**Kick-off: solar rover for treading polar snow**

A small art-and-science studio needs a solar-powered rover on four rimless wheels. It walks over fresh snow at a polar station and treads it down, so that the snow turns to ice sooner. The operator sends two coordinates over a 2.4 GHz link. The rover then crosses the area between them again and again, and sends back a picture of the way ahead. The studio takes one a year, and its own crew looks after it in the field.

Work on the snow:
- Walking speed at least 0.2 m/s.
- Footprints no more than 400 mm apart along each wheel's track.
- It turns round on a strip 10 m wide.
- Peak drive torque at the wheels 56 N m in all, for breaking out of crust.
- The workplace is soft snow. Hard floors are for short trials only.

Power:
- 12 V system, about 60 W while walking, 1.7 hours on a full battery.
- At least 35 W of installed solar panels.
- It can also be charged indoors from the station's 18 V supply, which has a 5.5 × 2.1 mm plug.
- After 12 hours parked without sun at −40 °C, the battery must still accept charge.

Environment: outdoors, −40 to +25 °C, with blown snow and melt water.

Handling:
- It travels on a sledge with room for 1.6 m by 0.7 m, in whatever position its wheels were left.
- Two people lift it, so 30 kg at most.
- The battery is changed in the field without tools, in gloves.
- Other repairs need only hand tools.
- A bystander must be able to stop it from outside while it walks.

The choice of processes and suppliers is open.

# The design

**What one step asks of the drive**

The wheel comes first, because everything else hangs on its step. The sledge's length leaves room for wheels of about 680 mm over the feet. With four feet on that circle the prints lie 480 mm apart, which is too far. Five give 398 mm and no margin. Six give about 340 mm, so a turn covers about 2 m. On hard ground the axle then rises and falls about 33 mm a step.

I budget 20 kg, or 196 N. With the battery in the nose, I estimate that 60 % rests on the driven front wheels: 59 N on each, and 39 N on each rear wheel. A wheel standing on two feet has to climb over a contact 145 mm ahead of its axle, which takes 59 × 0.145 = 8.6 N m. A free rear wheel in that position needs a push of 145/306, or 0.47, of its load. Both together need 37 N, which is 13 N m at the front axle. If the front wheels climb together, the total is 30 N m. If they stand half a step apart, it is about 22 N m. I key them half a step apart.

A motor in each wheel would put the gearheads and their cables out in the snow. One gearmotor inside the hull, with a chain to a through shaft, keeps every cable off the turning parts. The motor gives 8 N m at 26 rpm, and 17 N m at peak. A 12-tooth sprocket and a 42-tooth wheel multiply this by 3.5: 27 N m rated and 56 N m peak, after about 5 % of losses. The axle turns at 7.4 rpm, and 7.4 × 2 m is 0.25 m/s.

At peak the chain pulls 56 / 0.085 = 660 N. The motor hangs in two bent brackets with slots and slides back 9 mm to tension it. An open chain would draw in a finger wherever it runs onto its wheels. So the motor's front bracket reaches down along its inner side, and a 2 mm sheet guard stands along its outer side, on two 18 mm spacers. Both slide with the motor. The chain wheel is a plain disc, because arms would cut a finger against the edges of these sheets. The shaft is 20 mm stainless 303, stepped to 17 mm for sealed 6003 bearings and the hubs. If one wheel takes all 56 N m, the weakest place is the inner end of its keyseat. Counted as a 14 mm round, it sees 104 MPa in shear.

**Wheels built from flat plate**

Each wheel is two laser-cut six-armed stars of 3 mm 6061, 30 mm apart on a hub, with a spacer and a foot between each pair of arms. A single star would be simpler. But a side push of 30 N at a foot puts about 9 N m on 62 mm³ at the arm's root, 143 MPa, and the arm would be very springy. Two stars tied together act as a ladder. In the wheel's plane, 165 N at a stud gives about 38 MPa at the spacer hole.

A solid nylon foot would weigh 115 cm³ × 1.01 g/cm³ = 117 g, or 2.8 kg for all 24. I print the feet hollow in PA12, with brass inserts for the screws. The powder leaves through holes that the arms then cover. Two rubber studs on each foot give grip.

**Turning with little scrubbing**

Skid steering needs no pivot, but the wheels then scrub sideways: 0.5 × 196 N × 0.355 m = 35 N m. It also needs a motor per side, and the half-step between the wheels is lost. I turn the whole rear axle beam about a king pin instead. Its wheels run free on half axles, so one rolls forward as the other rolls back. On hard ground that takes 2 × 39 × 0.47 × 0.24 = 9 N m. The front wheels share one shaft, so in the tightest turn each still slips by 240/4,200, about 6 %.

An M8 screw at a 70 mm lever moves the beam. The steering motor's 0.27 N m gives about 300 N at 22 % efficiency, or some 20 N m. The thread's lead angle is about 3°, so it locks itself and needs no brake. A bronze nut runs on two guide rods. A forked tiller takes it by one pin above the screw and one below, so the thrust does not cock it. Hall switches stop the nut 11.8 mm from the middle, which is 9.6° of steering. Rubber buffers stop it at 12.3 mm, before it can jam on the screw's collars.

The hull narrows from 402 to 250 mm toward the tail, so that the steered wheels can swing.

**Frame and skin for one machine a year**

At this volume no forming die pays. Nearly every metal part is sawn, laser-cut, bent, rolled, turned or milled. Two 25 × 1.5 mm aluminium tubes run the length of the hull. With the whole 196 N midway between the axles, each carries 17 N m, about 23 MPa where a sleeve hole cuts the lower wall. Bonded sleeves keep most of the through-bolts from crushing the tubes.

The skins are 1 mm 5052, curved one way only, so rolls can make them. Only the hood over the electronics and the camera's dome are drawn hot, over simple raised tools.

**Sun, battery and cold**

The walk takes 60 W × 1.7 h = 102 Wh. A 12.8 V, 10 Ah lithium iron phosphate battery holds 128 Wh, and I use 80 % of it. Charging a 12 V battery takes three 5.5 V panels in series, so the panels come in threes. Twelve give 31 W, which is too little. Fifteen give 39 W and fit the roof: five rows of two, then five in single file.

The battery must not be charged below 0 °C. It lies in a foam jacket 15 to 20 mm thick, with a heater mat. Its 0.043 m² of surface loses about 0.1 W/K. Held at 5 °C in −40 °C, that is 4.5 W, or 54 Wh in 12 hours.

The computer, motor driver and power board stand on an acrylic deck under a gasketed hood. Leads enter through split rubber plates. Battery, tail, camera, roof, GPS and antenna all unplug outside the hood, and the fuse is outside it too.

**Building and servicing it**

The rails and cross members are bolted up first. Then come the motor, the front shaft with its chain and guard, the steering gear and the rear axle. The battery cradle, tray and deck follow, and the frame's harness is finished before the hood closes. Ribs, nose, tail and belly go on next. The roof is wired on the bench with all its panels and lifts off after its screws and three plugs are undone. The wheels slide on last, each held endwise by one M6 screw. To change the battery, the crew undo a plug and a strap, lift off the foam lid and slide the pack out to the right, turning it to pass between two spokes.

**Check against the brief**

- Speed: met by calculation, 0.25 m/s against 0.2.
- Footprints: met, about 340 mm apart, with 400 allowed.
- Turning: to be tested in snow. The geometry gives 9.1 m over the outer wheel at the switches' limit, but the front wheels are locked together and tend to push straight on.
- Peak torque: 56 N m by calculation, with no margin. To be tested. If it falls short, an 11-tooth sprocket gives about 61 N m at 0.23 m/s.
- Running time: 1.7 h by calculation. With the heater's 8 Wh at −40 °C, that takes 110 of the 128 Wh. To be tested in the cold.
- Solar: met, 39 W installed for 35 asked. The curved roof never faces the sun all at once, so the yield will be lower.
- Indoor charging: met, by a capped 5.5 × 2.1 mm socket for 18 V in the tail.
- Parking at −40 °C: to be tested, with a second battery. One alone misses it after a full walk, which leaves at most 26 Wh of the 54 Wh needed. The panels or the charging socket must then warm the battery before it takes charge. So a second battery comes in the box, with its own heater mat and plug. After a full walk the crew put it in, charged, and park the rover with the main switch left on. That leaves 128 − 54 = 74 Wh, or 6 W over the 12 hours, for the parked electronics. The computer alone takes 6 W, so the microcontroller must switch it off; the draw of the rest has to be measured.
- −40 to +25 °C: motors and most electronics are bought for −40 °C. The GPS receiver and the steering sensors still need that rating. The whole machine is to be tested.
- Blown snow and melt water: not shown. Motors are IP65 and plugs IP67, but the closed hood has to be spray-tested.
- Sledge: met, 1.43 m by 0.63 m at full lock, in 1.6 m by 0.7 m.
- Mass: budget 20 kg, and a tally of the pieces comes nearer 23 kg. Both are under 30 kg. To be weighed. At 23 kg the loads above grow by 15 %, and the climb takes 25 N m. The rated 27 is less than a tenth above that, so the motor's current on the climb is to be measured.
- Battery change: to be tried, in gloves. It needs no tools, but the right front wheel must stand with a gap ahead of its axle, and the pack has little room there. Its path past nose and spokes has to be drawn first.
- Hand tools: met, with three spare units in the box. The bearings are pressed or bonded in, and changing one alone needs a workshop. So the crew bolt in a whole unit with its bearings already fitted: the front shaft with its chain wheel, in its two posts; the rear axle beam with its half axles; or the steering gear on its plate. Between them these hold every bearing and bush. Wheels, chain, motors and roof come off with hand tools.
- Stop: missed for safe reach. A 40 mm mushroom button on the tail cuts both drives. It sits between the rear wheels, so it has to be reached from behind, with an arm between turning spokes. It must move onto a post that stands clear above the wheels; the post's height and its shade on the panels have to be worked out.
- Radio and picture: the equipment is fitted. Range to be tested.
- Crossing the area: GPS and compass are fitted. The steering software has to be written and tried.
- Treading: open. How deep the 30 mm wide feet sink in fresh snow, and whether the belly then drags, has to be worked out and tested.

Some weak spots remain. The frame has no springs or roll pivot, so on a hard floor the rover rocks and can stand on three wheels. On slick ground, with friction under about 0.5, the free rear wheels can skid. The front of the chain wheel stays bare, close above the belly. So does the outer side of the chain's upper run, in a 17 mm gap between the guard and the rail. So the main switch goes off before a hand goes in. That can be forgotten, so the hazard stays open: the guard must be extended over both places. The steering screw is bare: snow drops through a window under it, but hard ice has to be cleared by hand. It needs a cover, still to be drawn.

To the buyer: the model that follows still has the stop button on the tail, without its post, and the chain bare in two places. Both hold up its release.

design.py (build123d, millimetres) builds the pieces and their assembly, and ends with product, the parts list, where each made piece names the folder of its shop programs. Its other words: bodies: what moves as one, the first standing still; joins: how the copies of a body hold; joints: a tree, each at 0 in the pose drawn; stops: copies that meet at the end of a range; loops: pins that close a linkage; couples: gears, screws, belts and cables; rolls: how it runs on the floor; cables: drawn only; order: each copy with the way it comes from, and how far; show: about six seconds of the product at work; along: threaded on before the wire is fixed; wobbles: wheels off centre; yearly: how many are made in a year; spec: the ratings, loads, sizes and flows of such a product; drives: what moves each axis; tolerances: datums, sizes and fits that matter, by piece. Part 1 of 5:

FILE: design.py
"""A solar rover that treads snow on four rimless wheels. The nose points to -y, +x is its left."""
from itertools import accumulate, pairwise
from math import acos, asin, atan2, cos, degrees, pi, radians, sin, tan

from build123d import *


# ---- Axes, with the robot level
AXLE_Z = 340
TRACK = 480
WHEELBASE = 710
STEER_LOCK = 10
STEER_ANGLE = -9
FRONT_PHASE = 176  # first spoke of the front right wheel, from +y toward +z
FRONT_STAGGER = 30  # the left wheel is half a step on
REAR_PHASES = (184, 170)  # right, left

# ---- Sheet and fasteners
SKIN_T, THIN_T, PLATE_T, THICK_T = 1, 2, 3, 4
CLEAR = {2.5: 2.9, 3: 3.4, 4: 4.5, 5: 5.5, 8: 8.4, 12: 12.4, 16: 16.4}
PITCH = {2.5: 0.45, 3: 0.5, 4: 0.7, 5: 0.8, 6: 1, 8: 1.25}
BUTTON_HEAD = {2.5: (4.7, 1.3, 1.5), 3: (5.7, 1.65, 2), 4: (7.6, 2.2, 2.5), 5: (9.5, 2.75, 3)}  # ISO 7380: across, high, key
CAP_HEAD = {3: (5.5, 3, 2.5), 4: (7, 4, 3), 5: (8.5, 5, 4), 6: (10, 6, 5)}  # ISO 4762
LOCK_NUT = {3: (5.5, 2.4, 4), 4: (7, 3.2, 5), 5: (8, 4.7, 6.2), 8: (13, 6.8, 9.2)}  # ISO 10511: flats, hexagon, overall
THIN_NUT = {6.35: (8, 2), 8: (13, 4), 12: (18, 6), 16: (24, 8)}
WASHER = {2.5: (2.7, 6, 0.5), 3: (3.2, 7, 0.5), 4: (4.3, 9, 0.8), 5: (5.3, 10, 1)}  # ISO 7089
TILLER_WASHER = (8.4, 21, 4)  # DIN 7349
INSERT = {3: (4, 4), 4: (5, 8)}  # heat-set: across, long
CLINCH_NUT = {3: (6.3, 1.5, 4.2, 0.9), 5: (8.7, 2, 6.4, 0.9)}  # body across and high, shank across and long
CSK_D = 6.72  # ISO 10642 M3
SHAFT_BEARING = (17, 22.8, 35, 10)  # 6003: bore, inner ring, outside, width
AXLE_BEARING = (15, 20.4, 32, 9)  # 6002
SCREW_BEARING = (12, 17.1, 28, 8)  # 6001
SEAT_GRIP = 0.02  # N7 seats for the outer rings
JOURNAL_GRIP, SLIP = 0.01, 0.02  # over an inner ring's bore, and under the bore of what slides on
BREAK = 0.5

# ---- Wheels
SPOKES = 6
FOOT_R, FOOT_D, WHEEL_W = 300, 70, 30
FOOT_SCREW_PITCH = 48
FOOT_VENT_R, FOOT_VENT_D = 16, 4
STUD_ANGLE, STUD_D, STUD_H, STUD_EDGE = 45, 22, 11, 6
STUD_SEAT, STUD_RECESS = 6, 8
FOOT_RIM, FOOT_FACE, FOOT_BOSS, FOOT_POWDER_HOLE, STUD_HOLE, INSERT_SUNK = 3, 2, 10, 8, 12, 0.2  # the foot is hollow
SPOKE_ROOT, SPOKE_TIP, SPOKE_END = 42, 11, 332
SPACER_R, SPACER_D = 216, 12
HUB_D = 82
HUB_RINGS = (15, 28)
CROSS_SCREW_ANGLE, CROSS_SCREW_D, CROSS_SCREW_L = 30, 6, 25
CROSS_BORE_D, CROSS_BORE_FLOOR = 12, 30.5
LOCK_GROOVE_W, LOCK_GROOVE_DEPTH = 6, 0.7  # takes the cross screw's tip
HUB_KEY_ANGLE, STAR_NOTCH = CROSS_SCREW_ANGLE + 180, (11.5, 6)  # the notch lets the inner star pass the key
HUB_STOP_D, HUB_STOP_PLAY, STAR_BORE = 20, 0.2, 20.6  # a tube from the bearing to the hub
HUB_CORE_R, HUB_RIM, HUB_RIB, HUB_CORNER = 19.5, 2.5, 8, 5.5  # pockets between the stars

# ---- Hull: one line of arcs from the chin over the roof to the tail
NOSE_Y, NOSE_Z, NOSE_R = 44, AXLE_Z + 65, 228
ROOF_R, ROOF_ANGLE = 1130, 19
CHIN_ANGLE, CHIN_LIP = 46, 40
TAIL_ANGLE, TAIL_LIP = 36, 48
ROLL_FLAT = 4  # a flat between two rolled radii
HULL_W, TAIL_W = 402, 250
ROOF_TAPER = (340, 800)  # y where the roof starts and stops narrowing
BELLY_TAPER = (-75, 540)
BELLY_ANGLE, BELLY_FLAT, BELLY_BEND = 15, 20, 3
STAYS, STAY_W, STAY_TAB, STAY_END = (31, 408), 16, 17, 8  # y of the belly's stays; to the holes in their tabs, and beyond
SEAM_GAP = 1
RIB_W, RIB_END, CENTRE_RIB_W = 35, 8, 24
LIP_SCREW, SKIN_STUD = 22, 56  # from the ends of the hull line
SKIN_HOLE_D = 4
DOME_DROP, DOME_HOLE, DOME_D, DOME_H, DOME_SCREW_R = 13, 84, 80, 28, 50
DOME_FLANGE, DOME_T = 116, 2.15  # 2.5 mm sheet as it thins
GPS_X, GPS_BACK, GPS_CAP_D, GPS_CAP_H, GPS_SCREW_R = -156, 130, 44, 28, 18
ANTENNA_AHEAD, ANTENNA_DROP, ANTENNA_OUT, ANTENNA_L = 16, 17, 20, 262
ANTENNA_SCREWS = (20, 32)  # in from the roof's edge
STOP_D, STOP_BODY, STOP_HEAD = 16, 30, 40  # a mushroom button in the tail
SWITCH_X, JACK_X, SWITCH_BODY = -60, 60, (28, 16, 18)  # beside it
SMA_D, SMA_HOLE = 6.35, 6.5  # RP-SMA bulkhead, 1/4-36
CAMERA_W, CAMERA_DEPTH, CAMERA_SCREW_PITCH, CAMERA_BRACKET_W, CAMERA_WELL = 32, 24, 20, 16, 48

# ---- Solar panels
PANEL_L, PANEL_W, PANEL_T = 200, 100, 1.5
PANEL_ROWS, PANEL_FIRST, PANEL_PITCH, PANEL_GAP = 5, 115, 116, 1
PANEL_HOLE_X, PANEL_HOLE_Y = 95, 47
CELLS, CELL_W, CELL_L, CELL_PITCH, CELL_T = 10, 17.4, 87, 18.8, 0.3
RIBBON_W, RIBBON_PITCH, RIBBON_T = 1.6, 46, 0.2
POD_X, POD_D, POD_H, POD_HOLE = 45, 14, 8, 18  # terminal housing on the back

# ---- Frame
RAIL, RAIL_WALL, RAIL_L, RAIL_Z = 25, 1.5, 1010, AXLE_Z + 89
RAIL_END_BOLT, TONGUE, TONGUE_L, TONGUE_RELIEF, RAIL_END_SCREWS, RAIL_END_THREAD = 22, 21.6, 34, 3.5, 11, 8
SLEEVE_D, SLEEVE_HOLE = 9, 9.1  # bonded in, they keep the bolts from crushing the rails
END_BAR_W = 25
CHANNEL_W, CHANNEL_H, CHANNEL_T = 50, 25, 3
BOLT_PAIR, NUT_PAIR = 24, 30  # across a channel: bolts, and clinch nuts, whose screws a driver reaches past the axle
OUTRIGGER_X = (97, 180)
OUTRIGGER_HOLES, OUTRIGGER_HOLE_D = ((160, 11), (172, 18)), 5  # x, and down from the top
OUTRIGGER_BAR_W, OUTRIGGER_BAR_T = 40, 8  # keeps the chain's pull from twisting the channel
MOTOR_CHANNEL_Y = 95
BLOCK_W = 43.6
POST_X, POST_T, POST_SCREWS = 176, 26, (6.5, 19.5)
POST_POCKET, POST_POCKET_X = (32, 38, 21, 6), 41  # wide, high, deep, corner, and its middle over the axle
POST_SHOULDER_D, SHOULDER_D = 30, 28
BLIND_THREAD = 11

# ---- Front drive: ISO 081 chain, 1/2 x 1/8
SHAFT_D, AXLE_D, AXLE_END, AXLE_CHAMFER = 20, 15, 256, 1
JOURNAL_L = 12
COLLAR_D, COLLAR_W, COLLAR_NOSE = 26, 12, (19.5, 1)
CHAIN_P, ROLLER_D, CHAIN_INSIDE, LINK_H, LINK_T = 12.7, 7.75, 3.3, 8.6, 1
CHAIN_WHEEL_TEETH, SPROCKET_TEETH, TOOTH_H = 42, 12, 3
TOOTH_SEAT, TOOTH_SEAT_OUT, SEATING_ANGLE, FLANK_SHARE = 4, 0.1, 132, 0.14  # between the least and the greatest gap of ISO 606
SIDE_RELIEF, SIDE_R = 0.8, CHAIN_P  # of ISO 606, at the tips and its radius: it leads the teeth in between the link plates
CHAIN_X, CHAIN_CENTRES, CHAIN_RUNS = 84, 159.8, (26, 4, 12)  # links on the wheel, on the sprocket and in each straight
CARRIER_SCREWS = 5
CARRIER_D, CARRIER_T, CARRIER_BOSS, CARRIER_L, CARRIER_SPIGOT, CARRIER_PCD = 60, 10, 36, 32, 32, 46
KEY_L, KEYS = 28, {15: (5, 3, 9.8), 17: (5, 3, 10.8), 20: (6, 3.5, 12.8)}  # DIN 6885 by shaft: wide, sunk, reach of the keyway
SPROCKET_BOSS, SPROCKET_L = 28, 17
MOTOR_D, MOTOR_L, MOTOR_X, MOTOR_PILOT, MOTOR_PCD = 52, 180, 71, 32, 42
MOTOR_SHAFT_D, MOTOR_SHAFT_L, MOTOR_KEY_W, MOTOR_KEYWAY_TO = 12, 29, 4, 7.8
MOTOR_BOLT_X, MOTOR_FLANGE, MOTOR_RIM, TAKE_UP, SLOT_END = 54, 32, 36, 9, 6  # the motor slides back by the take-up
GUARD_FRONT, GUARD_TOE, GUARD_TOP, GUARD_LOW = 40, 64, 72, 78  # the sheets beside the chain: y of their lower edge's ends, and their reach up and down from the axle
GUARD_GAP, GUARD_SPACER_D, GUARD_SCREW_AT = 18, 10, (110, 28)  # from the motor plate to the guard; its screws lie along the line from axle to motor, and to both sides of it

# ---- Rear axle and steering
BEAM_Z, BEAM_END = AXLE_Z + 62, 196
HANGER_T, HANGER_FOOT, HANGER_FOOT_H, HANGER_SCREWS = 12, 40, 11, (19, 33)
INNER_HANGER_X, HALF_AXLE_START, HALF_AXLE_BORE = 26, 13, 9.78  # ground from 5/8 x 0.120 inch tube
KING_PIN_D, KING_FLANGE_D, KING_FLANGE_T, KING_PCD, KING_SPIGOT = 17.9, 48, 10, 36, 16
KING_SPIGOT_D, KING_SEAT_D, KING_THREAD, KING_THREAD_L, KING_RELIEF, PIVOT_PLAY = 15.9, 14.96, 8, 16, (6.3, 2), 0.3
BUSH, BUSH_OVERSIZE = (18.15, 20, 17, 26, 1), 0.08  # bore before it is pressed in, seat, length, flange, flange thickness
PIVOT_D, PIVOT_L, PIVOT_FLANGE_D, PIVOT_FLANGE_T, PIVOT_PCD = 28, 66, 56, 10, 42
STEER_PLATE_Y, STEER_PLATE_BOLTS = (-108, 56), (-94, 42)  # from the pivot
STEER_PLATE_WINDOWS = ((-28, -66, 134, 56), (63, 0, 26, 44))  # x, y, wide, long; snow and melt water drop through the one under the screw
TILLER_R, TILLER_W, TILLER_H, TILLER_HUB, TILLER_TIP, TILLER_FILLET = 70, 22, 30, 15, 75.5, 5.5
FORK_WEB, FORK_CHEEK, FORK_SLOT_X, FORK_SLOT_W = (29, 41), (14.5, 19), 66, 6.1  # x of the web; the cheeks from the screw's axis, clear of the nut when the king pin rocks
LEAD_D, LEAD_H, LEAD_TAIL_D, LEAD_TAIL = 8, 21, 6, 30  # M8 screw, its height over the plate, its driven end
LEAD_COLLAR_D, LEAD_COLLAR_T, LEAD_RELIEF = 15.5, 3, (6.3, 2)
SCREW_END_NECK, SCREW_END_FLATS, SCREW_END_OUT = 11.5, 10, 6  # it stands out behind its support, with flats for a spanner
SCREW_END_GRIP, END_LOCK_L = 8, 10  # in its thread: the lead screw, and the set screw that locks it
NUT_L, NUT_CORE, NUT_WING, NUT_X, NUT_FILLET, NUT_GUIDE_D = 26, (16, 26), 5, (-25, 29), 3.5, 6.1
PIN_HOLE, SLIDER_HOLE, MAGNET_HOLE = (6.05, 6), (4.1, 9.5), (6.1, 2)  # across, deep
LEVER_D, LEVER_H = 4, 13  # of the potentiometer
SLIDER_SCREW_L, SLIDER_SCREW_Z, SLIDER_SCREW_WAY = 6, -6.5, 6  # the set screw on that lever: its length, its height, and the plain hole before its thread
NUT_PIN_D, NUT_PIN_L = 6, 12
GUIDE_D, GUIDE_L, GUIDE_PITCH, GUIDE_SUNK = 6, 70, 40, 7.2
BUFFER_D, BUFFER_T = 11, 3  # rubber on the guide rods: it stops the nut short of the screw's collars, so that it can't jam
SUPPORT_W, SUPPORT_T, SUPPORT_OVER, SUPPORT_SHOULDER_D, SUPPORT_THREAD = 52, 14, 18, 24, 9.5
STEER_MOTOR_D, STEER_MOTOR_L, STEER_MOTOR_Y, STEER_MOTOR_PCD, STEER_MOTOR_PILOT = 32, 84, -78, 26, 16
STEER_BRACKET_W, STEER_BRACKET_FOOT, STEER_BRACKET_BOLTS = 48, 32, (30, 22)
COUPLING_D, COUPLING_L, COUPLING_Y, FLAT_DEPTH = 16, 24, -70, 0.5
POT_X, POT_SCREWS, LIMIT_X, LIMIT_SLOT, MAGNET = 13.5, 38, 24, 4, (6, 2)
LIMIT_REACH, LIMIT_EARLY = 5, 0.5  # a limit switch trips with the magnet this far from its screw, and the nut this far from its buffers

# ---- Battery, in a foam jacket ahead of the driven axle; with its strap undone it slides out to the right, under the rail
BATTERY, BATTERY_Z, HEATER = (106, 70, 80), AXLE_Z + 22, (100, 1.5, 80)
JACKET, JACKET_CORNER, JACKET_T, JACKET_RINGS, JACKET_PLAY = (104, 120), 18, 15, 7, 0.5  # its section, in y and z
LEAD_SLOT_Y, LEAD_SLOT_Z, LEAD_SLOT_W = 24, 25, 3.8  # in the lid, from the battery's middle
PACK_LEADS = {"battery+": (0, 0), "battery-": (4, 0), "thermistor": (7.5, 0), "heater+": (11, 1), "heater-": (11, -1)}  # y and z in that slot
CRADLE_W, CRADLE_BOLT_X, CRADLE_WING, CRADLE_WINDOW = 72, 24, 76, (48, 114)
CRADLE_BEVEL = 10  # two half bends at each corner keep the deep legs clear of the punch
STRAP_W, STRAP_T, STRAP_SQUEEZE = 25, 1.2, 1

# ---- Tray amidships
CHARGER, CHARGER_Y, CHARGER_SCREWS = (65, 130, 80), 297, 110
TRAY_Y, TRAY_BOLTS, TRAY_LIP = (214, 380), (230, 364), 16
TRAY_WINDOWS = ((0, 0, 48, 90), (-68, -38, 52, 60), (68, -38, 52, 60))  # from the tray's middle
CUP_AT, CUP_D, CUP_BASE_D, CUP_H, CUP_BORE, CUP_DEPTH, TILT_SENSOR = (-80, 320), 32, 26, 38, 27.2, 9, (27, 10)
CUP_SCREWS = (-8, 6)  # uneven, so that the compass fits one way only
ROOF_SOCKET_AT, ROOF_SOCKET, ROOF_SOCKET_SCREWS = (66, 330), (28, 44, 26), 32

# ---- Deck and hood, all
DECK_W, DECK_Y, DECK_POSTS = 270, (-125, 185), (-78, 150)
HOOD_H, HOOD_FRONT, HOOD_SLOPE_L, HOOD_FLANGE, HOOD_CORNER, HOOD_EDGE, HOOD_DRAFT = 70, 42, 56, 14, 12, 8, 3
HOOD_T = 1.5  # 2.5 mm sheet as it thins
HOOD_SCREW_PITCH, GASKET_T, GASKET_SQUEEZE = (90, 90), 3, 1
VENT_AT, VENT_D, VENT_HOLE = (95, 70), 14, 6
COMPUTER_AT, CONTROLLER_AT, DRIVER_AT, BOARD_AT = (22, -73), (45, -5), (-52, -5), (-46, 109)
COMPUTER_HOLES, MODULE_SCREWS = (58, 49), 56
BOARD, BOARD_CORNER, BOARD_HOLES, STANDOFF_H = (120, 114, 1.6), 3, (110, 104), 12
PLUGS = {"battery": (-30, 47, 16), "switch": (9, 47, 16), "stop": (32, 48, 6), "charger": (-30, 12, 12), "load": (49, 38, 12), "driver": (-8, -23, 21),
         "computer": (53.5, -16, 11), "signal": (35.5, -32, 9), "panels": (-52, 17, 6), "socket": (-51, 40, 11), "heater": (-51, -10, 11),
         "potentiometer": (-42, -50, 6), "drive encoder": (-28, -50, 6), "steering encoder": (-11, -50, 6), "limits": (8, -50, 6),
         "navigation": (30, -50, 6)}  # x and y on the board, height; no two of them take the same plug
SWITCH_PEGS = (3.2, 12.3, 3)  # of the main switch's socket: beside its middle, between them, across
XT60_PITCH, MEGA_FIT_PITCH, SABRE_PITCH, SPOX_PITCH, KK_PITCH, MSTB_PITCH = 7.2, 5.7, 7.49, 2.5, 3.96, 5.08

# ---- Harness
STRINGS = ((0, 1, 3), (2, 4, 5), (6, 7, 9), (8, 10, 11), (12, 13, 14))  # panels in series
LOOM_X, LOOM_DROP, ROOF_TIES, RAIL_TIES, PLATE_TIE = -28, 875, (512, 628, 744, 1025, 1141, 1257), (260, 390, 470), 684
TIE_BASE, TIE_LOOP, TIE_H = 19, 18, 13
ROOF_PLUG, POWER_PLUG, M8_PLUG, SMA_PLUG = (26, 42, 22, 8), (20, 36, 16, 8), (10, 22, 8, 6), (9, 18, SMA_D, 4)  # across, high, thread, its length
LINE_SOCKET, FUSE_HOLDER = (18, 20, 32), (18, 44, 60)  # across, length of the body, length over the boots
BATTERY_TIE, FUSE_TIE, FUSE_DROP, PACK_LOOP = -98, -154, 18, (-34, 368)  # y on the right rail's outer face; y and z of the slack in the battery's leads
CAMERA_SOCKET_Z, GPS_SOCKET_NECK, SMA_BACK = 6, 2, 8
FRONT_ENTRY, REAR_ENTRY, ENTRY_LIP = (-56, -57, 52, 36), (61, 146, 86, 36), 2  # x, y, and the cut-out in the deck
FRONT_LEADS = {"camera": (-74, -57, 4), "battery-": (-46, -52, 3.6), "battery+": (-38, -52, 3.6), "thermistor": (-42, -60, 2.4),
               "heater-": (-46, -44, 1.8), "heater+": (-38, -44, 1.8)}  # x, y, across
REAR_LEADS = {"drive-": 3.6, "drive encoder": 3.5, "drive+": 3.6, "tilt": 2.4, "thermistor": 2.4, "charger 1": 2.6, "charger 2": 2.6, "charger 3": 2.6, "charger 4": 2.6,
              "load-": 1.8, "load+": 1.8, "panels": 5.5, "antenna": 2.8, "gps": 2.8, "steering-": 2.2, "steering+": 2.2, "steering encoder": 3, "potentiometer": 2.4,
              "limit-": 1.4, "limit+": 1.4, "stop-": 1.6, "stop+": 1.6, "socket-": 2.2, "socket+": 2.2, "switch-": 3.6, "switch+": 3.6}  # across, from right to left
ENTRY_PITCH, ENTRY_ROWS = 3, 16

# ---- Sizes that follow
RAIL_X = (TAIL_W - RAIL) / 2
RAIL_TOP = RAIL_Z + RAIL
RIB_X = (TAIL_W - RIB_W) / 2
HULL_RUNS = [(CHIN_LIP, 0), (NOSE_R * radians(CHIN_ANGLE + 90 - ROOF_ANGLE), NOSE_R), (ROLL_FLAT, 0), (ROOF_R * radians(2 * ROOF_ANGLE), ROOF_R),
             (ROLL_FLAT, 0), (NOSE_R * radians(90 - ROOF_ANGLE + TAIL_ANGLE), NOSE_R), (TAIL_LIP, 0)]  # length, radius
KNOTS = list(accumulate(length for length, _ in HULL_RUNS))
HULL_END = KNOTS[-1]
NOSE_TIP = CHIN_LIP + NOSE_R * radians(CHIN_ANGLE)
ROOF_TOP = (KNOTS[2] + KNOTS[3]) / 2
MID_Y = NOSE_Y + (ROOF_R - NOSE_R) * sin(radians(ROOF_ANGLE)) + ROLL_FLAT * cos(radians(ROOF_ANGLE))
FRONT_ROWS = [NOSE_TIP + PANEL_FIRST + k * PANEL_PITCH for k in range(PANEL_ROWS)]
BACK_ROWS = [2 * ROOF_TOP - row for row in reversed(FRONT_ROWS)]
CHIN_SEAM, TAIL_SEAM = CHIN_LIP - 2, KNOTS[-2] + 2
NOSE_JOINT, TAIL_JOINT = FRONT_ROWS[0] - PANEL_PITCH / 2, BACK_ROWS[-1] + PANEL_PITCH / 2
RAIL_START = MID_Y - RAIL_L / 2
END_BOLTS = (RAIL_START + RAIL_END_BOLT, RAIL_START + RAIL_L - RAIL_END_BOLT)
RAIL_END_ANGLE = 9.4  # where the rail's middle meets the rib
POST_H = RAIL_Z - CHANNEL_T - OUTRIGGER_BAR_T - AXLE_Z
HANGER_H = BEAM_Z - CHANNEL_T - AXLE_Z
SHAFT_ANGLE = FRONT_PHASE - HUB_KEY_ANGLE
CHAIN_ANGLE = SHAFT_ANGLE + 6 * 360 / CHAIN_WHEEL_TEETH
MOTOR_Y, MOTOR_Z = CHAIN_CENTRES * cos(radians(CHAIN_ANGLE)), AXLE_Z + CHAIN_CENTRES * sin(radians(CHAIN_ANGLE))
RELIEF_ANGLE = degrees(acos(1 - SIDE_RELIEF / SIDE_R))
RELIEF_H = SIDE_R * sin(radians(RELIEF_ANGLE))
KEY_X = CHAIN_X - PLATE_T / 2 + CARRIER_L / 2
SHAFT_SHOULDER, HUB_FACE = POST_X - POST_T, (TRACK - WHEEL_W) / 2
STEER_PLATE_TOP = RAIL_TOP + THICK_T
LEAD_Z = STEER_PLATE_TOP + LEAD_H
PIVOT_Z = BEAM_Z + KING_FLANGE_T + BUSH[4]
TILLER_Z = PIVOT_Z + PIVOT_L + BUSH[4] + PIVOT_PLAY
NUT_STROKE = round(TILLER_R * tan(radians(STEER_LOCK)), 1)
NUT_Y = TILLER_R * tan(radians(STEER_ANGLE))
SUPPORT_Y = NUT_L / 2 + NUT_STROKE + BUFFER_T
LIMIT_Y = NUT_STROKE - LIMIT_EARLY + LIMIT_REACH
DECK_Z = RAIL_TOP + WHEEL_W
DECK_TOP = DECK_Z + THICK_T
BOARD_Z = DECK_TOP + STANDOFF_H
DECK_MID, DECK_L = sum(DECK_Y) / 2, DECK_Y[1] - DECK_Y[0]
HOOD_Z = DECK_TOP + GASKET_T - GASKET_SQUEEZE
BATTERY_Y = (END_BOLTS[0] - NUT_PAIR / 2) / 2
JACKET_Z = BATTERY_Z - JACKET[1] / 2
JACKET_L = (JACKET_RINGS + 2) * JACKET_T
CRADLE_DEPTH = RAIL_TOP - JACKET_Z
BASE = (Align.CENTER, Align.CENTER, Align.MIN)
HANGING = (Align.CENTER, Align.CENTER, Align.MAX)
SIDES = (-1, 1)
FLIP = Rot(180, 0, 0)


# ---------------------------------------------------------------- shared geometry
def polar(radius, angle):
    return Vector(radius * cos(radians(angle)), radius * sin(radians(angle)))


def facing(origin, way):
    """A place whose z axis points along way."""
    return Plane(origin=origin, z_dir=way).location


def on_axle(x, angle=0, side=1, y=0, z=AXLE_Z):
    """A place on a cross axis: its z points to the given side, its x lies at angle from +y toward +z."""
    return Plane(origin=(x, y, z), x_dir=(0, cos(radians(angle)), sin(radians(angle))), z_dir=(side, 0, 0)).location


def hull_point(station, depth=0):
    """Point (y, z from the nose's centre) and outward normal, station mm along the skin from the chin."""
    normal = polar(1, 180 + CHIN_ANGLE)
    point = normal * NOSE_R + normal.rotate(Axis.Z, 90) * CHIN_LIP
    for length, radius in HULL_RUNS:
        run = min(station, length)
        turned = normal.rotate(Axis.Z, -run / radius * 180 / pi) if radius else normal
        point += (turned - normal) * radius if radius else normal.rotate(Axis.Z, -90) * run
        normal, station = turned, station - run
    return point - normal * depth, normal


def on_hull(station, x=0, depth=0):
    """A place on the skin, with z pointing out of the hull."""
    point, normal = hull_point(station, depth)
    return Plane(origin=(x, point.X, point.Y), x_dir=(1, 0, 0), z_dir=(0, normal.X, normal.Y)).location


def band(plane, edges, near, far):
    """The section of a sheet that lies between two offsets to the left of a line of straights and arcs."""
    def beside(edge, part, offset):
        return edge @ part + (edge % part).rotate(Axis.Z, 90) * offset

    with BuildSketch(plane) as section:
        with BuildLine():
            for offset in (near, far):
                for edge in edges:
                    start, middle, end = (beside(edge, part, offset) for part in (0, 0.5, 1))
                    Line(start, end) if edge.geom_type == GeomType.LINE else ThreePointArc(start, middle, end)
            Line(beside(edges[0], 0, near), beside(edges[0], 0, far))
            Line(beside(edges[-1], 1, near), beside(edges[-1], 1, far))
        make_face()
    return section.sketch


def hull_band(start, end, depth, thick):
    edges = []
    for a, b in pairwise([start, *(knot for knot in KNOTS if start < knot < end), end]):
        points = [hull_point(station)[0] for station in (a, (a + b) / 2, b)]
        rolled = next(radius for knot, (_, radius) in zip(KNOTS, HULL_RUNS) if knot > (a + b) / 2)
        edges.append(Edge.make_three_point_arc(*points) if rolled else Edge.make_line(points[0], points[2]))
    return band(Plane.YZ, edges, -depth, -depth - thick)


def rounded_line(corners, radius):
    """Straights through the corners, joined by arcs."""
    corners, edges = [Vector(*corner) for corner in corners], []
    start = corners[0]
    for before, corner, after in zip(corners, corners[1:], corners[2:]):
        into, out = (corner - before).normalized(), (after - corner).normalized()
        setback = radius * tan(radians(into.get_angle(out)) / 2)
        edges += [Edge.make_line(start, corner - into * setback), Edge.make_tangent_arc(corner - into * setback, into, corner + out * setback)]
        start = corner + out * setback
    return [*edges, Edge.make_line(start, corners[-1])]


def bent_section(plane, corners, thick):
    """A bent sheet about its middle line; the inside radius is one thickness."""
    return band(plane, rounded_line(corners, 1.5 * thick), -thick / 2, thick / 2)


def hull_plan(taper):
    """The hull from above: full width in front, the tail's width behind."""
    half = [(HULL_W / 2, -2 * NOSE_R), (HULL_W / 2, taper[0] - NOSE_Y), (TAIL_W / 2, taper[1] - NOSE_Y), (TAIL_W / 2, RAIL_L)]
    with BuildSketch() as plan:
        Polygon(*[(-x, y) for x, y in half[::-1]], *half, align=None)
    return plan.sketch


def channel_section(plane):
    """Stock channel, back at the origin, legs toward -y of the plane."""
    with BuildSketch(plane) as section:
        Rectangle(CHANNEL_W, CHANNEL_H, align=(Align.CENTER, Align.MAX))
        with Locations((0, -CHANNEL_T)):
            Rectangle(CHANNEL_W - 2 * CHANNEL_T, CHANNEL_H, align=(Align.CENTER, Align.MAX), mode=Mode.SUBTRACT)
    return section.sketch


def turned(*corners):
    """Half section (radius, height) of a round piece."""
    with BuildSketch(Plane.XZ) as section:
        Polygon(*corners, align=None)
    return section.sketch


def windows(rows):
    """Lightening holes (x, y, wide, long)."""
    with BuildSketch() as sketch:
        for x, y, wide, long in rows:
            with Locations((x, y)):
                RectangleRounded(wide, long, 8)
    return sketch.sketch


def drill_point(d, depth):
    """Half section of a blind hole, from z = 0 downward."""
    return turned((0, 0), (0, -depth - 0.3 * d), (d / 2, -depth), (d / 2, 0))


def tapped_hole(d, thread):
    """A blind tapped hole from z = 0 downward, drilled three pitches deeper than its thread."""
    core, depth = d - PITCH[d], thread + 3 * PITCH[d]
    with BuildPart() as hole:
        revolve(drill_point(core, depth), Axis.Z)
        Cylinder(d / 2, thread, align=HANGING)
    return hole.part


def blind_hole(d, depth):
    with BuildPart() as hole:
        revolve(drill_point(d, depth), Axis.Z)
    return hole.part


def pitch_radius(teeth):
    return CHAIN_P / 2 / sin(pi / teeth)


def tip_radius(teeth):
    return pitch_radius(teeth) * cos(pi / teeth) + TOOTH_H


def tooth_outline(teeth):
    """Sprocket with a roller's seat on +x; seats and flanks are those of ISO 606."""
    seat, flank = Vector(pitch_radius(teeth) + TOOTH_SEAT_OUT, 0), FLANK_SHARE * ROLLER_D * (teeth + 2)
    outward = polar(1, 180 - (SEATING_ANGLE - 90 / teeth) / 2)
    root, pivot = seat + outward * TOOTH_SEAT, seat + outward * (TOOTH_SEAT + flank)
    middle, tip = (pivot - outward.rotate(Axis.Z, degrees(share * TOOTH_H / flank)) * flank for share in (1, 2))
    below = [Vector(point.X, -point.Y) for point in (root, middle, tip)]
    with BuildSketch() as gap:
        with BuildLine():
            ThreePointArc(below[0], seat - Vector(TOOTH_SEAT, 0), root)
            ThreePointArc(root, middle, tip)
            Polyline(tip, tip + Vector(TOOTH_H, 0), below[2] + Vector(TOOTH_H, 0), below[2])
            ThreePointArc(*below)
        make_face()
    with BuildSketch() as outline:
        Circle(tip_radius(teeth))
        with PolarLocations(0, teeth):
            add(gap.sketch, mode=Mode.SUBTRACT)
    return outline.sketch


def toothed_disc(teeth):
    """Its teeth thin toward their tips on both sides."""
    tip = tip_radius(teeth)
    with BuildPart() as disc:
        with BuildSketch(Plane.XZ):
            with BuildLine():
                sides = Polyline((tip - RELIEF_H, 0), (0, 0), (0, PLATE_T), (tip - RELIEF_H, PLATE_T))
                land = Line((tip, PLATE_T - SIDE_RELIEF), (tip, SIDE_RELIEF))
                RadiusArc(sides @ 1, land @ 0, SIDE_R)
                RadiusArc(land @ 1, sides @ 0, SIDE_R)
            make_face()
        revolve(axis=Axis.Z)
        extrude(tooth_outline(teeth), PLATE_T, dir=(0, 0, 1), mode=Mode.INTERSECT)
    return disc.part


def keyway(bore):
    """Its section, on the +x side of a bore."""
    wide, _, reach = KEYS[bore]
    with BuildSketch() as section:
        Rectangle(reach, wide, align=(Align.MIN, Align.CENTER))
    return section.sketch


def keyseat(d, z, length=KEY_L, angle=0):
    """The floor of a keyseat, on the side of a shaft that lies at that angle from +x."""
    wide, sunk, _ = KEYS[d]
    with BuildSketch(Plane.YZ.rotated((0, 0, angle)).offset(d / 2 - sunk)) as seat:
        with Locations((0, z)):
            SlotOverall(length, wide, rotation=90)
    return seat.sketch


# ---------------------------------------------------------------- patterns
SPOKE_TURNS = [Rot(0, 0, k * 360 / SPOKES) for k in range(SPOKES)]
HUB_HOLES = [polar(r, k * 360 / SPOKES) for r in HUB_RINGS for k in range(SPOKES)]
SPOKE_HOLES = [polar(r, k * 360 / SPOKES) for r in (SPACER_R, FOOT_R - FOOT_SCREW_PITCH / 2, FOOT_R + FOOT_SCREW_PITCH / 2) for k in range(SPOKES)]
FOOT_VENTS = [polar(FOOT_VENT_R, side * STUD_ANGLE) for side in SIDES]
STUD_SEATS = [Rot(0, 0, side * STUD_ANGLE) * Pos(FOOT_D / 2, 0, 0) * Rot(0, 90, 0) for side in SIDES]
CROSS_AXIS = Rot(0, 0, CROSS_SCREW_ANGLE) * Rot(0, 90, 0)
FOOT_INSERTS = [turn * Pos(side * FOOT_SCREW_PITCH / 2, 0, WHEEL_W / 2) for turn in (FLIP, Pos()) for side in SIDES] + [seat * Pos(0, 0, -INSERT_SUNK) for seat in STUD_SEATS]

PANEL_X = (PANEL_L + PANEL_GAP) / 2
PANELS = [(row, side) for row in FRONT_ROWS for side in SIDES] + [(row, 0) for row in BACK_ROWS]  # station, side
PANEL_SCREW_SPOTS = [(row + edge * PANEL_HOLE_Y, x) for row, side in PANELS for edge in SIDES
                     for x in ((side * PANEL_X, side * (PANEL_X - PANEL_HOLE_X)) if side else (-PANEL_HOLE_X, PANEL_HOLE_X))]
POD_SPOTS = [(row, side * (PANEL_X - POD_X) if side else POD_X) for row, side in PANELS]
DOME_STATION, GPS_STATION, ANTENNA_STATION = NOSE_TIP - DOME_DROP, ROOF_TOP + GPS_BACK, ROOF_TOP - ANTENNA_AHEAD
DOME_SCREW_SPOTS = [(DOME_STATION, side * DOME_SCREW_R) for side in SIDES] + [(DOME_STATION + side * DOME_SCREW_R, 0) for side in SIDES]
GPS_SCREW_SPOTS = [(GPS_STATION, GPS_X + side * GPS_SCREW_R) for side in SIDES]
ANTENNA_SCREW_SPOTS = [(ANTENNA_STATION, HULL_W / 2 - inward) for inward in ANTENNA_SCREWS]
RAIL_END_STATIONS = (NOSE_TIP + NOSE_R * radians(RAIL_END_ANGLE), 2 * ROOF_TOP - NOSE_TIP - NOSE_R * radians(RAIL_END_ANGLE))
LIP_STATIONS = (LIP_SCREW, HULL_END - LIP_SCREW)
TAIL_SCREW_STATION, STOP_STATION = TAIL_SEAM - 16, 2 * ROOF_TOP - NOSE_TIP
TAIL_TOP_SPOTS = [(TAIL_JOINT + 8, side * PANEL_HOLE_X) for side in SIDES]

OUTRIGGER_BOLT_Y = [side * BOLT_PAIR / 2 for side in SIDES]
FRAME_BOLT_Y = [*END_BOLTS, *(MOTOR_CHANNEL_Y + y for y in OUTRIGGER_BOLT_Y), *TRAY_BOLTS, *(WHEELBASE + y for y in STEER_PLATE_BOLTS), *(y + STAY_TAB for y in STAYS)]
MOTOR_BOLT_SPOTS = [(x, y + end * NUT_PAIR / 2) for x, y in ((MOTOR_BOLT_X, 0), (MOTOR_BOLT_X, MOTOR_CHANNEL_Y), (-MOTOR_BOLT_X, MOTOR_CHANNEL_Y)) for end in SIDES]
CRADLE_BOLT_SPOTS = [(side * CRADLE_BOLT_X, y) for y in (END_BOLTS[0], -NUT_PAIR / 2) for side in SIDES]
FRONT_CHANNEL_NUTS = MOTOR_BOLT_SPOTS[:2] + CRADLE_BOLT_SPOTS[2:]
MOTOR_CHANNEL_NUTS = [(x, y - MOTOR_CHANNEL_Y) for x, y in MOTOR_BOLT_SPOTS[2:]]
SLEEVE_Y = [*OUTRIGGER_BOLT_Y, *FRAME_BOLT_Y[2:], *DECK_POSTS]
KING_HOLES = [polar(KING_PCD / 2, 45 + 90 * k) for k in range(4)]
PIVOT_HOLES = [polar(PIVOT_PCD / 2, 45 + 90 * k) for k in range(4)]
MOTOR_HOLES = [polar(MOTOR_PCD / 2, 45 + 90 * k) for k in range(4)]
STEER_MOTOR_HOLES = [polar(STEER_MOTOR_PCD / 2, 45 + 90 * k) for k in range(4)]
CARRIER_HOLES = [polar(CARRIER_PCD / 2, 180 + k * 360 / CARRIER_SCREWS) for k in range(CARRIER_SCREWS)]
GUARD_HOLES = [polar(GUARD_SCREW_AT[0], CHAIN_ANGLE) + polar(GUARD_SCREW_AT[1], CHAIN_ANGLE + side * 90) for side in SIDES]  # y and z from the axle
BEAM_HOLES = [(side * x, end * BOLT_PAIR / 2) for side in SIDES for n in HANGER_SCREWS for x in (BEAM_END - n, INNER_HANGER_X + n) for end in SIDES]
SUPPORT_HOLES = [(TILLER_R + side * GUIDE_PITCH / 2, end * (SUPPORT_Y + SUPPORT_T / 2)) for end in SIDES for side in SIDES]
POT_HOLES = [(TILLER_R + POT_X, end * POT_SCREWS / 2) for end in SIDES]
LIMIT_HOLES = [(TILLER_R + LIMIT_X, end * LIMIT_Y) for end in SIDES]
POST_HOLES = [(POST_X - n - RAIL_X, end * BOLT_PAIR / 2) for n in POST_SCREWS for end in SIDES]  # from under the rail's middle
STEER_BRACKET_HOLES = [(TILLER_R + side * STEER_BRACKET_BOLTS[0] / 2, STEER_MOTOR_Y + STEER_BRACKET_BOLTS[1]) for side in SIDES]
COMPUTER_SPOTS = [(COMPUTER_AT[0] + i * COMPUTER_HOLES[0] / 2, COMPUTER_AT[1] + j * COMPUTER_HOLES[1] / 2) for i in SIDES for j in SIDES]
MODULE_SPOTS = [(x + side * MODULE_SCREWS / 2, y) for x, y in (CONTROLLER_AT, DRIVER_AT) for side in SIDES]
BOARD_SPOTS = [(BOARD_AT[0] + i * BOARD_HOLES[0] / 2, BOARD_AT[1] + j * BOARD_HOLES[1] / 2) for i in SIDES for j in SIDES]
HOOD_HOLES = [(side * (DECK_W - HOOD_FLANGE) / 2, (k - 1.5) * HOOD_SCREW_PITCH[1]) for side in SIDES for k in range(4)] + [
    (side * HOOD_SCREW_PITCH[0] / 2, end * (DECK_L - HOOD_FLANGE) / 2) for end in SIDES for side in SIDES]  # from the deck's middle
REAR_WAYS = {name: (REAR_ENTRY[0] + (k - (len(REAR_LEADS) - 1) / 2) * ENTRY_PITCH, REAR_ENTRY[1] + (0.5 - k % 2) * ENTRY_ROWS, d) for k, (name, d) in enumerate(REAR_LEADS.items())}
CHARGER_HOLES = [(0, end * CHARGER_SCREWS / 2) for end in SIDES]
ROOF_SOCKET_HOLES = [(0, end * ROOF_SOCKET_SCREWS / 2) for end in SIDES]
CUP_HOLES = [(0, y) for y in CUP_SCREWS]


def hull_spots(spots, start, end):
    return [on_hull(station, x) for station, x in spots if start < station < end]


# ---------------------------------------------------------------- wheels
def make_star():
    root = SPOKE_ROOT * cos(pi / SPOKES)
    arm = [Vector(root, -SPOKE_ROOT / 2), Vector(SPOKE_END, -SPOKE_TIP / 2), Vector(SPOKE_END, SPOKE_TIP / 2)]
    with BuildPart() as star:
        with BuildSketch() as outline:
            Polygon(*[corner.rotate(Axis.Z, k * 360 / SPOKES) for k in range(SPOKES) for corner in arm], align=None)
            fillet(outline.vertices(), 2)
            Circle(STAR_BORE / 2, mode=Mode.SUBTRACT)
            Rectangle(*STAR_NOTCH, rotation=-HUB_KEY_ANGLE, align=(Align.MIN, Align.CENTER), mode=Mode.SUBTRACT)
            with Locations(*HUB_HOLES, *SPOKE_HOLES):
                Circle(CLEAR[4] / 2, mode=Mode.SUBTRACT)
        extrude(amount=PLATE_T)
    return star.part


def make_hub_cap():
    with BuildPart() as cap:
        with BuildSketch() as outline:
            RegularPolygon(SPOKE_ROOT, SPOKES, rotation=180 / SPOKES)
            fillet(outline.vertices(), 2)
            with Locations(*HUB_HOLES):
                Circle(CLEAR[4] / 2, mode=Mode.SUBTRACT)
        extrude(amount=THIN_T)
    return cap.part


def make_hub(bore):
    """Pocketed between its screws, but for the sector of the cross screw, which keeps it on its axle. A driven hub is keyed."""
    with BuildSketch() as pockets:
        Circle(HUB_D / 2 - HUB_RIM)
        Circle(HUB_CORE_R, mode=Mode.SUBTRACT)
        with PolarLocations(HUB_D / 4, SPOKES):
            Rectangle(HUB_D / 2, HUB_RIB, mode=Mode.SUBTRACT)
        Polygon((0, 0), polar(HUB_D, 0), polar(HUB_D, 360 / SPOKES), align=None, mode=Mode.SUBTRACT)
        fillet(pockets.vertices(), HUB_CORNER)
    with BuildPart() as hub:
        Cylinder(HUB_D / 2, WHEEL_W)
        Hole(bore / 2)
        chamfer(hub.edges().filter_by(GeomType.CIRCLE), BREAK)
        extrude(pockets.sketch, WHEEL_W, both=True, mode=Mode.SUBTRACT)
        with Locations(*HUB_HOLES):
            Hole(2)
        with Locations(CROSS_AXIS):
            Cylinder(CROSS_SCREW_D / 2, HUB_D, align=BASE, mode=Mode.SUBTRACT)
        with Locations(CROSS_AXIS * Pos(0, 0, CROSS_BORE_FLOOR)):
            Cylinder(CROSS_BORE_D / 2, HUB_D, align=BASE, mode=Mode.SUBTRACT)
        if bore == SHAFT_BEARING[0]:
            extrude(keyway(bore).rotate(Axis.Z, HUB_KEY_ANGLE), WHEEL_W, both=True, mode=Mode.SUBTRACT)
    return hub.part


def make_hub_stop(bore, length):
    """Lies on the axle between a bearing's inner ring and the hub."""
    with BuildPart() as stop:
        Cylinder(HUB_STOP_D / 2, length, align=BASE)
        Hole((bore + HUB_STOP_PLAY) / 2)
    return stop.part


def make_foot():
    """A hollow puck with a brass insert for each screw; the spokes cover its powder holes."""
    inside, (insert_d, insert_l) = FOOT_D / 2 - FOOT_RIM, INSERT[4]
    with BuildSketch() as room:
        Circle(inside)
        for angle, start in ((0, FOOT_SCREW_PITCH / 2), (180, FOOT_SCREW_PITCH / 2), (STUD_ANGLE, FOOT_VENT_R), (-STUD_ANGLE, FOOT_VENT_R)):
            SlotCenterPoint(polar((start + FOOT_D / 2) / 2, angle), polar(start, angle), FOOT_BOSS, mode=Mode.SUBTRACT)
    with BuildPart() as foot:
        Cylinder(FOOT_D / 2, WHEEL_W)
        chamfer(foot.edges().filter_by(GeomType.CIRCLE), BREAK)
        extrude(room.sketch, WHEEL_W / 2 - FOOT_FACE, both=True, mode=Mode.SUBTRACT)
        Hole(FOOT_POWDER_HOLE / 2)
        with GridLocations(FOOT_SCREW_PITCH, 0, 2, 1):
            Hole(CLEAR[4] / 2)
        with Locations(*FOOT_VENTS):
            Hole(FOOT_VENT_D / 2)
        with Locations(*STUD_SEATS):
            Cylinder(CLEAR[4] / 2, STUD_HOLE, align=HANGING, mode=Mode.SUBTRACT)
        with Locations(*FOOT_INSERTS):
            Cylinder(insert_d / 2, 2 * insert_l, mode=Mode.SUBTRACT)
    return foot.part


def make_spacer():
    with BuildPart() as spacer:
        Cylinder(SPACER_D / 2, WHEEL_W)
        chamfer(spacer.edges().filter_by(GeomType.CIRCLE), BREAK)
        Hole(2)
    return spacer.part


def make_stud():
    """A rubber buffer, as it sits on the foot's rim."""
    with BuildPart() as stud:
        with Locations((0, 0, STUD_H)):
            Cylinder(STUD_D / 2, STUD_H + 3, align=HANGING)
        fillet(stud.edges().sort_by(Axis.Z)[-1], STUD_EDGE)
        with Locations((0, 0, STUD_H)):
            CounterBoreHole(2.1, STUD_RECESS / 2, STUD_H - STUD_SEAT)
        with Locations((0, 0, -FOOT_D / 2)):
            Cylinder(FOOT_D / 2, WHEEL_W, rotation=(0, 90, 0), mode=Mode.SUBTRACT)
    return stud.part


# ---------------------------------------------------------------- hull
def make_nose_skin():
    with BuildPart() as skin:
        extrude(hull_band(CHIN_SEAM, NOSE_JOINT - SEAM_GAP / 2, 0, SKIN_T), HULL_W / 2, both=True)
        with Locations(on_hull(DOME_STATION)):
            Cylinder(DOME_HOLE / 2, 20, mode=Mode.SUBTRACT)
        for spots, d in ((DOME_SCREW_SPOTS, SKIN_HOLE_D), ([(SKIN_STUD, side * RIB_X) for side in SIDES], 3)):
            with Locations(*hull_spots(spots, 0, NOSE_JOINT)):
                Cylinder(d / 2, 10, mode=Mode.SUBTRACT)
    return skin.part


def make_roof_skin():
    """Carries all the panels, and comes off with them in one piece."""
    with BuildPart() as skin:
        extrude(hull_band(NOSE_JOINT + SEAM_GAP / 2, TAIL_JOINT - SEAM_GAP / 2, 0, SKIN_T), HULL_W / 2, both=True)
        extrude(hull_plan(ROOF_TAPER), 2 * NOSE_R, both=True, mode=Mode.INTERSECT)
        for spots, d in ((PANEL_SCREW_SPOTS, SKIN_HOLE_D), (POD_SPOTS, POD_HOLE), (ANTENNA_SCREW_SPOTS, CLEAR[3]), (GPS_SCREW_SPOTS, 2.5), ([(GPS_STATION, GPS_X)], 10)):
            with Locations(*hull_spots(spots, NOSE_JOINT, TAIL_JOINT)):
                Cylinder(d / 2, 10, mode=Mode.SUBTRACT)
    return skin.part


def make_tail_skin():
    with BuildPart() as skin:
        extrude(hull_band(TAIL_JOINT + SEAM_GAP / 2, TAIL_SEAM, 0, SKIN_T), TAIL_W / 2, both=True)
        for spots, d in ((TAIL_TOP_SPOTS + [(TAIL_SCREW_STATION, side * RIB_X) for side in SIDES], SKIN_HOLE_D), ([(STOP_STATION, 0)], CLEAR[STOP_D]),
                         ([(STOP_STATION, SWITCH_X)], CLEAR[12]), ([(STOP_STATION, JACK_X)], CLEAR[8])):
            with Locations(*hull_spots(spots, TAIL_JOINT, HULL_END)):
                Cylinder(d / 2, 10, mode=Mode.SUBTRACT)
    return skin.part


def belly_line():
    """The belly's outer face from the side: a lip at the chin, the arch, a lip at the tail."""
    chin, tail = hull_point(0)[0], hull_point(HULL_END)[0]
    chord = (tail - chin).normalized()
    rise, fall = chord.rotate(Axis.Z, BELLY_ANGLE), chord.rotate(Axis.Z, -BELLY_ANGLE)
    return [*rounded_line([hull_point(CHIN_SEAM - SEAM_GAP)[0], chin, chin + rise * BELLY_FLAT], BELLY_BEND),
            Edge.make_tangent_arc(chin + rise * BELLY_FLAT, rise, tail - fall * BELLY_FLAT),
            *rounded_line([tail - fall * BELLY_FLAT, tail, hull_point(TAIL_SEAM + SEAM_GAP)[0]], BELLY_BEND)]


def on_belly(y, x=0):
    """A place on the arch, measured like those on the hull, with z pointing out of it."""
    arch = max(belly_line(), key=lambda edge: edge.length)
    up = polar(1, 90 - degrees(asin((y - NOSE_Y - arch.arc_center.X) / arch.radius)))
    point = arch.arc_center + up * arch.radius
    return Plane(origin=(x, point.X, point.Y), x_dir=(1, 0, 0), z_dir=(0, -up.X, -up.Y)).location


STAY_SEATS = [on_belly(y - STAY_TAB, side * RAIL_X) for y in STAYS for side in SIDES]

def make_belly():
    """An arch from the chin to the tail, with a lip turned up at each end."""
    with BuildPart() as belly:
        extrude(band(Plane.YZ, belly_line(), 0, SKIN_T), HULL_W / 2, both=True)
        extrude(hull_plan(BELLY_TAPER), 2 * NOSE_R, both=True, mode=Mode.INTERSECT)
        with Locations(*[on_hull(station, side * RIB_X) for station in LIP_STATIONS for side in SIDES], *STAY_SEATS):
            Cylinder(SKIN_HOLE_D / 2, 6, mode=Mode.SUBTRACT)
    return belly.part


def stay_foot(y):
    """The middle of a stay's lower tab, at its screw, from the top of its leg."""
    return Pos(0, NOSE_Y - y, NOSE_Z - RAIL_Z) * on_belly(y - STAY_TAB) * Pos(0, 0, -SKIN_T - PLATE_T / 2)


def make_stay(y):
    """Hangs the belly from a rail; its lower tab has the arch's slope."""
    foot = stay_foot(y)
    toe = (foot * Pos(0, STAY_END, 0)).position
    run = foot.position - toe
    heel = toe - run * toe.Y / run.Y
    with BuildPart() as stay:
        extrude(bent_section(Plane.YZ, [(STAY_TAB + STAY_END, -PLATE_T / 2), (0, -PLATE_T / 2), (0, heel.Z), (toe.Y, toe.Z)], PLATE_T), STAY_W / 2, both=True)
        with Locations((0, STAY_TAB, 0)):
            Cylinder(CLEAR[5] / 2, 4 * PLATE_T, mode=Mode.SUBTRACT)
        with Locations(foot):
            Cylinder(1.5, 2 * PLATE_T, mode=Mode.SUBTRACT)
    return stay.part


def over_rib(side, spots=PANEL_SCREW_SPOTS):
    """Those of the spots that lie over the rib on that side, or over the centre rib (side 0), measured from its middle."""
    return [(station, x - side * RIB_X) for station, x in spots if abs(x - side * RIB_X) < RIB_W / 2]


def rib_threads(side):
    """Tapped holes of a side rib, for the tail and the belly; the roof's screws go into clinch nuts."""
    return over_rib(side, TAIL_TOP_SPOTS) + [(station, 0) for station in (*LIP_STATIONS, TAIL_SCREW_STATION)]


RIB_SINKS = [(station, side * (RAIL_X - RIB_X) + end * RAIL_END_SCREWS / 2) for side in (1,) for station in RAIL_END_STATIONS for end in SIDES]


def make_left_rib():
    with BuildPart() as rib:
        extrude(hull_band(RIB_END, HULL_END - RIB_END, SKIN_T, PLATE_T), RIB_W / 2, both=True)
        with Locations(*hull_spots(rib_threads(1), 0, HULL_END)):
            Cylinder(1.5, 10, mode=Mode.SUBTRACT)
        with Locations(*hull_spots(over_rib(1), 0, HULL_END)):
            Cylinder(CLINCH_NUT[3][2] / 2, 10, mode=Mode.SUBTRACT)
        with Locations(on_hull(SKIN_STUD)):
            Cylinder(SKIN_HOLE_D / 2, 10, mode=Mode.SUBTRACT)
        with Locations(*[on_hull(station, x, SKIN_T) for station, x in RIB_SINKS]):
            CounterSinkHole(CLEAR[3] / 2, CSK_D / 2, 5, 90)
    return rib.part


def make_right_rib():
    with BuildPart() as rib:
        add(mirror(make_left_rib(), Plane.YZ, mode=Mode.PRIVATE))
    return rib.part


def make_centre_rib():
    with BuildPart() as rib:
        extrude(hull_band(FRONT_ROWS[0] - PANEL_PITCH / 2 + 2, FRONT_ROWS[-1] + PANEL_PITCH / 2, SKIN_T, PLATE_T), CENTRE_RIB_W / 2, both=True)
        with Locations(*hull_spots(over_rib(0), 0, HULL_END)):
            Cylinder(1.5, 10, mode=Mode.SUBTRACT)
    return rib.part


def on_curve(radius, along, x=0, height=0):
    """A place on a skin of that radius, from the skin's point at the origin."""
    return Pos(x, 0, -radius) * Rot(-along / radius * 180 / pi, 0, 0) * Pos(0, 0, radius + height)


def curved_strip(radius, start, end, under, thick):
    points = [on_curve(radius, along).position for along in (start, (start + end) / 2, end)]
    return band(Plane.YZ, [Edge.make_three_point_arc(*[(point.Y, point.Z) for point in points])], under, under + thick)


def make_panel_backing(radius, columns):
    """Bonded to the roof all over, and screwed where a rib lies under it."""
    with BuildPart() as backing:
        extrude(curved_strip(radius, -PANEL_W / 2, PANEL_W / 2, 0, PANEL_T), PANEL_L / 2, both=True)
        with Locations((POD_X, 0, PANEL_T / 2)):
            Cylinder(POD_D / 2, POD_H + PANEL_T / 2, align=HANGING)
        with Locations(*[on_curve(radius, edge * PANEL_HOLE_Y, k * PANEL_HOLE_X) for edge in SIDES for k in columns]):
            Cylinder(CLEAR[3] / 2, 10, mode=Mode.SUBTRACT)
    return backing.part


def make_panel_cells(radius):
    """Ten cells on their rear ribbon."""
    with BuildPart() as cells:
        cell = extrude(curved_strip(radius, -CELL_L / 2, CELL_L / 2, PANEL_T, CELL_T), CELL_W / 2, both=True, mode=Mode.PRIVATE)
        with GridLocations(CELL_PITCH, 0, CELLS, 1):
            add(cell)
        extrude(curved_strip(radius, (RIBBON_PITCH - RIBBON_W) / 2, (RIBBON_PITCH + RIBBON_W) / 2, PANEL_T, CELL_T), (CELLS - 1) * CELL_PITCH / 2, both=True)
    return cells.part


def make_panel_ribbons(radius):
    """Two tinned ribbons across the cells, and the bus at each end."""
    end = CELLS * CELL_PITCH / 2
    with BuildPart() as ribbons:
        for side in SIDES:
            extrude(curved_strip(radius, (side * RIBBON_PITCH - RIBBON_W) / 2, (side * RIBBON_PITCH + RIBBON_W) / 2, PANEL_T + CELL_T, RIBBON_T), end + 1, both=True)
        bus = extrude(curved_strip(radius, -RIBBON_PITCH / 2 - 3, RIBBON_PITCH / 2 + 3, PANEL_T, CELL_T + RIBBON_T), 2, both=True, mode=Mode.PRIVATE)
        with GridLocations(2 * end + 5, 0, 2, 1):
            add(bus)
    return ribbons.part


DOME_R = (DOME_D**2 / 4 + DOME_H**2) / (2 * DOME_H)
DOME_HOLES = [on_curve(NOSE_R, station - DOME_STATION, x) for station, x in DOME_SCREW_SPOTS]


def make_dome():
    """Looks out through the nose; its flange lies behind the skin."""
    with BuildPart() as dome:
        extrude(curved_strip(NOSE_R, -DOME_FLANGE, DOME_FLANGE, -SKIN_T, -DOME_T), DOME_FLANGE, both=True)
        Box(DOME_FLANGE, DOME_FLANGE, DOME_D, mode=Mode.INTERSECT)
        with Locations((0, 0, DOME_H - DOME_R)):
            Sphere(DOME_R)
            Sphere(DOME_R - DOME_T, mode=Mode.SUBTRACT)
        with Locations((0, 0, -NOSE_R)):
            Cylinder(NOSE_R - SKIN_T - DOME_T, 2 * DOME_FLANGE, rotation=(0, 90, 0), mode=Mode.SUBTRACT)
        with Locations(*DOME_HOLES):
            Cylinder(SKIN_HOLE_D / 2, 10, mode=Mode.SUBTRACT)
    return dome.part


CAMERA_TAB_Z = SKIN_T + DOME_T + CAMERA_BRACKET_W**2 / 8 / NOSE_R


def make_camera_bracket():
    """A hat that spans the nose's opening."""
    half = [(DOME_SCREW_R + 7, -THIN_T / 2), (CAMERA_WELL / 2, -THIN_T / 2), (CAMERA_WELL / 2, -CAMERA_DEPTH - THIN_T / 2)]
    with BuildPart() as bracket:
        extrude(bent_section(Plane.XZ, half + [(-x, z) for x, z in half[::-1]], THIN_T), CAMERA_BRACKET_W / 2, both=True)
        with GridLocations(2 * DOME_SCREW_R, 0, 2, 1):
            Hole(SKIN_HOLE_D / 2)
        with GridLocations(CAMERA_SCREW_PITCH, 0, 2, 1):
            Hole(CLEAR[3] / 2)
    return bracket.part


CAMERA_SOCKET = facing((0, CAMERA_W / 2, CAMERA_SOCKET_Z), (0, 1, 0))


def make_camera():
    """With an M8 socket on top."""
    with BuildPart() as camera:
        with BuildSketch():
            RectangleRounded(CAMERA_W, CAMERA_W, 3)
        extrude(amount=16)
        with Locations(CAMERA_SOCKET):
            Cylinder(M8_PLUG[2] / 2, M8_PLUG[3], align=BASE)
        Cylinder(8, 36, align=BASE)
        with Locations((0, 0, 36)):
            Cone(4, 7, 2, align=HANGING, mode=Mode.SUBTRACT)
        with GridLocations(CAMERA_SCREW_PITCH, 0, 2, 1):
            Cylinder(1.5, 8, align=BASE, mode=Mode.SUBTRACT)
    return camera.part


def make_gps_cap():
    radius, wall = GPS_CAP_D / 2, 2
    with BuildPart() as cap:
        for size, mode in ((radius, Mode.ADD), (radius - wall, Mode.SUBTRACT)):
            with BuildSketch(Plane.XZ) as half:
                with Locations((0, GPS_CAP_H - radius + size)):
                    Rectangle(size, GPS_CAP_H - radius + size, align=(Align.MIN, Align.MAX))
                fillet(half.vertices().group_by(Axis.Y)[-1].sort_by(Axis.X)[-1], size - 4)
            revolve(axis=Axis.Z, mode=mode)
        with GridLocations(2 * GPS_SCREW_R, 0, 2, 1):
            Cylinder(3, 9, align=BASE)
            Cylinder(0.9, 7.5, align=BASE, mode=Mode.SUBTRACT)
    return cap.part


def make_gps_receiver():
    """Its M8 socket reaches down through the roof."""
    with BuildPart() as receiver:
        Box(25, 25, 5, align=BASE)
        Box(18, 18, 9, align=BASE)
        Cylinder(M8_PLUG[2] / 2, GPS_SOCKET_NECK + M8_PLUG[3], align=HANGING)
    return receiver.part


def make_antenna_bracket():
    with BuildPart() as bracket:
        corners = [(-ANTENNA_SCREWS[1] - 7, -THIN_T / 2), (-THIN_T / 2, -THIN_T / 2), (-THIN_T / 2, -ANTENNA_DROP - 10)]
        extrude(bent_section(Plane.XZ, corners, THIN_T), 10, both=True)
        with Locations(*[(-inward, 0, 0) for inward in ANTENNA_SCREWS]):
            Hole(CLEAR[3] / 2)
        with Locations(facing((0, 0, -ANTENNA_DROP), (1, 0, 0))):
            Hole(SMA_HOLE / 2)
    return bracket.part


def make_antenna_socket():
    """A feed-through: the antenna screws on outside, the plug of the coax inside."""
    with BuildPart() as socket:
        with BuildSketch():
            RegularPolygon(4, 6, major_radius=False)
        extrude(amount=-2)
        Cylinder(SMA_D / 2, SMA_BACK, align=HANGING)
        Cylinder(SMA_D / 2, 11, align=BASE)
    return socket.part
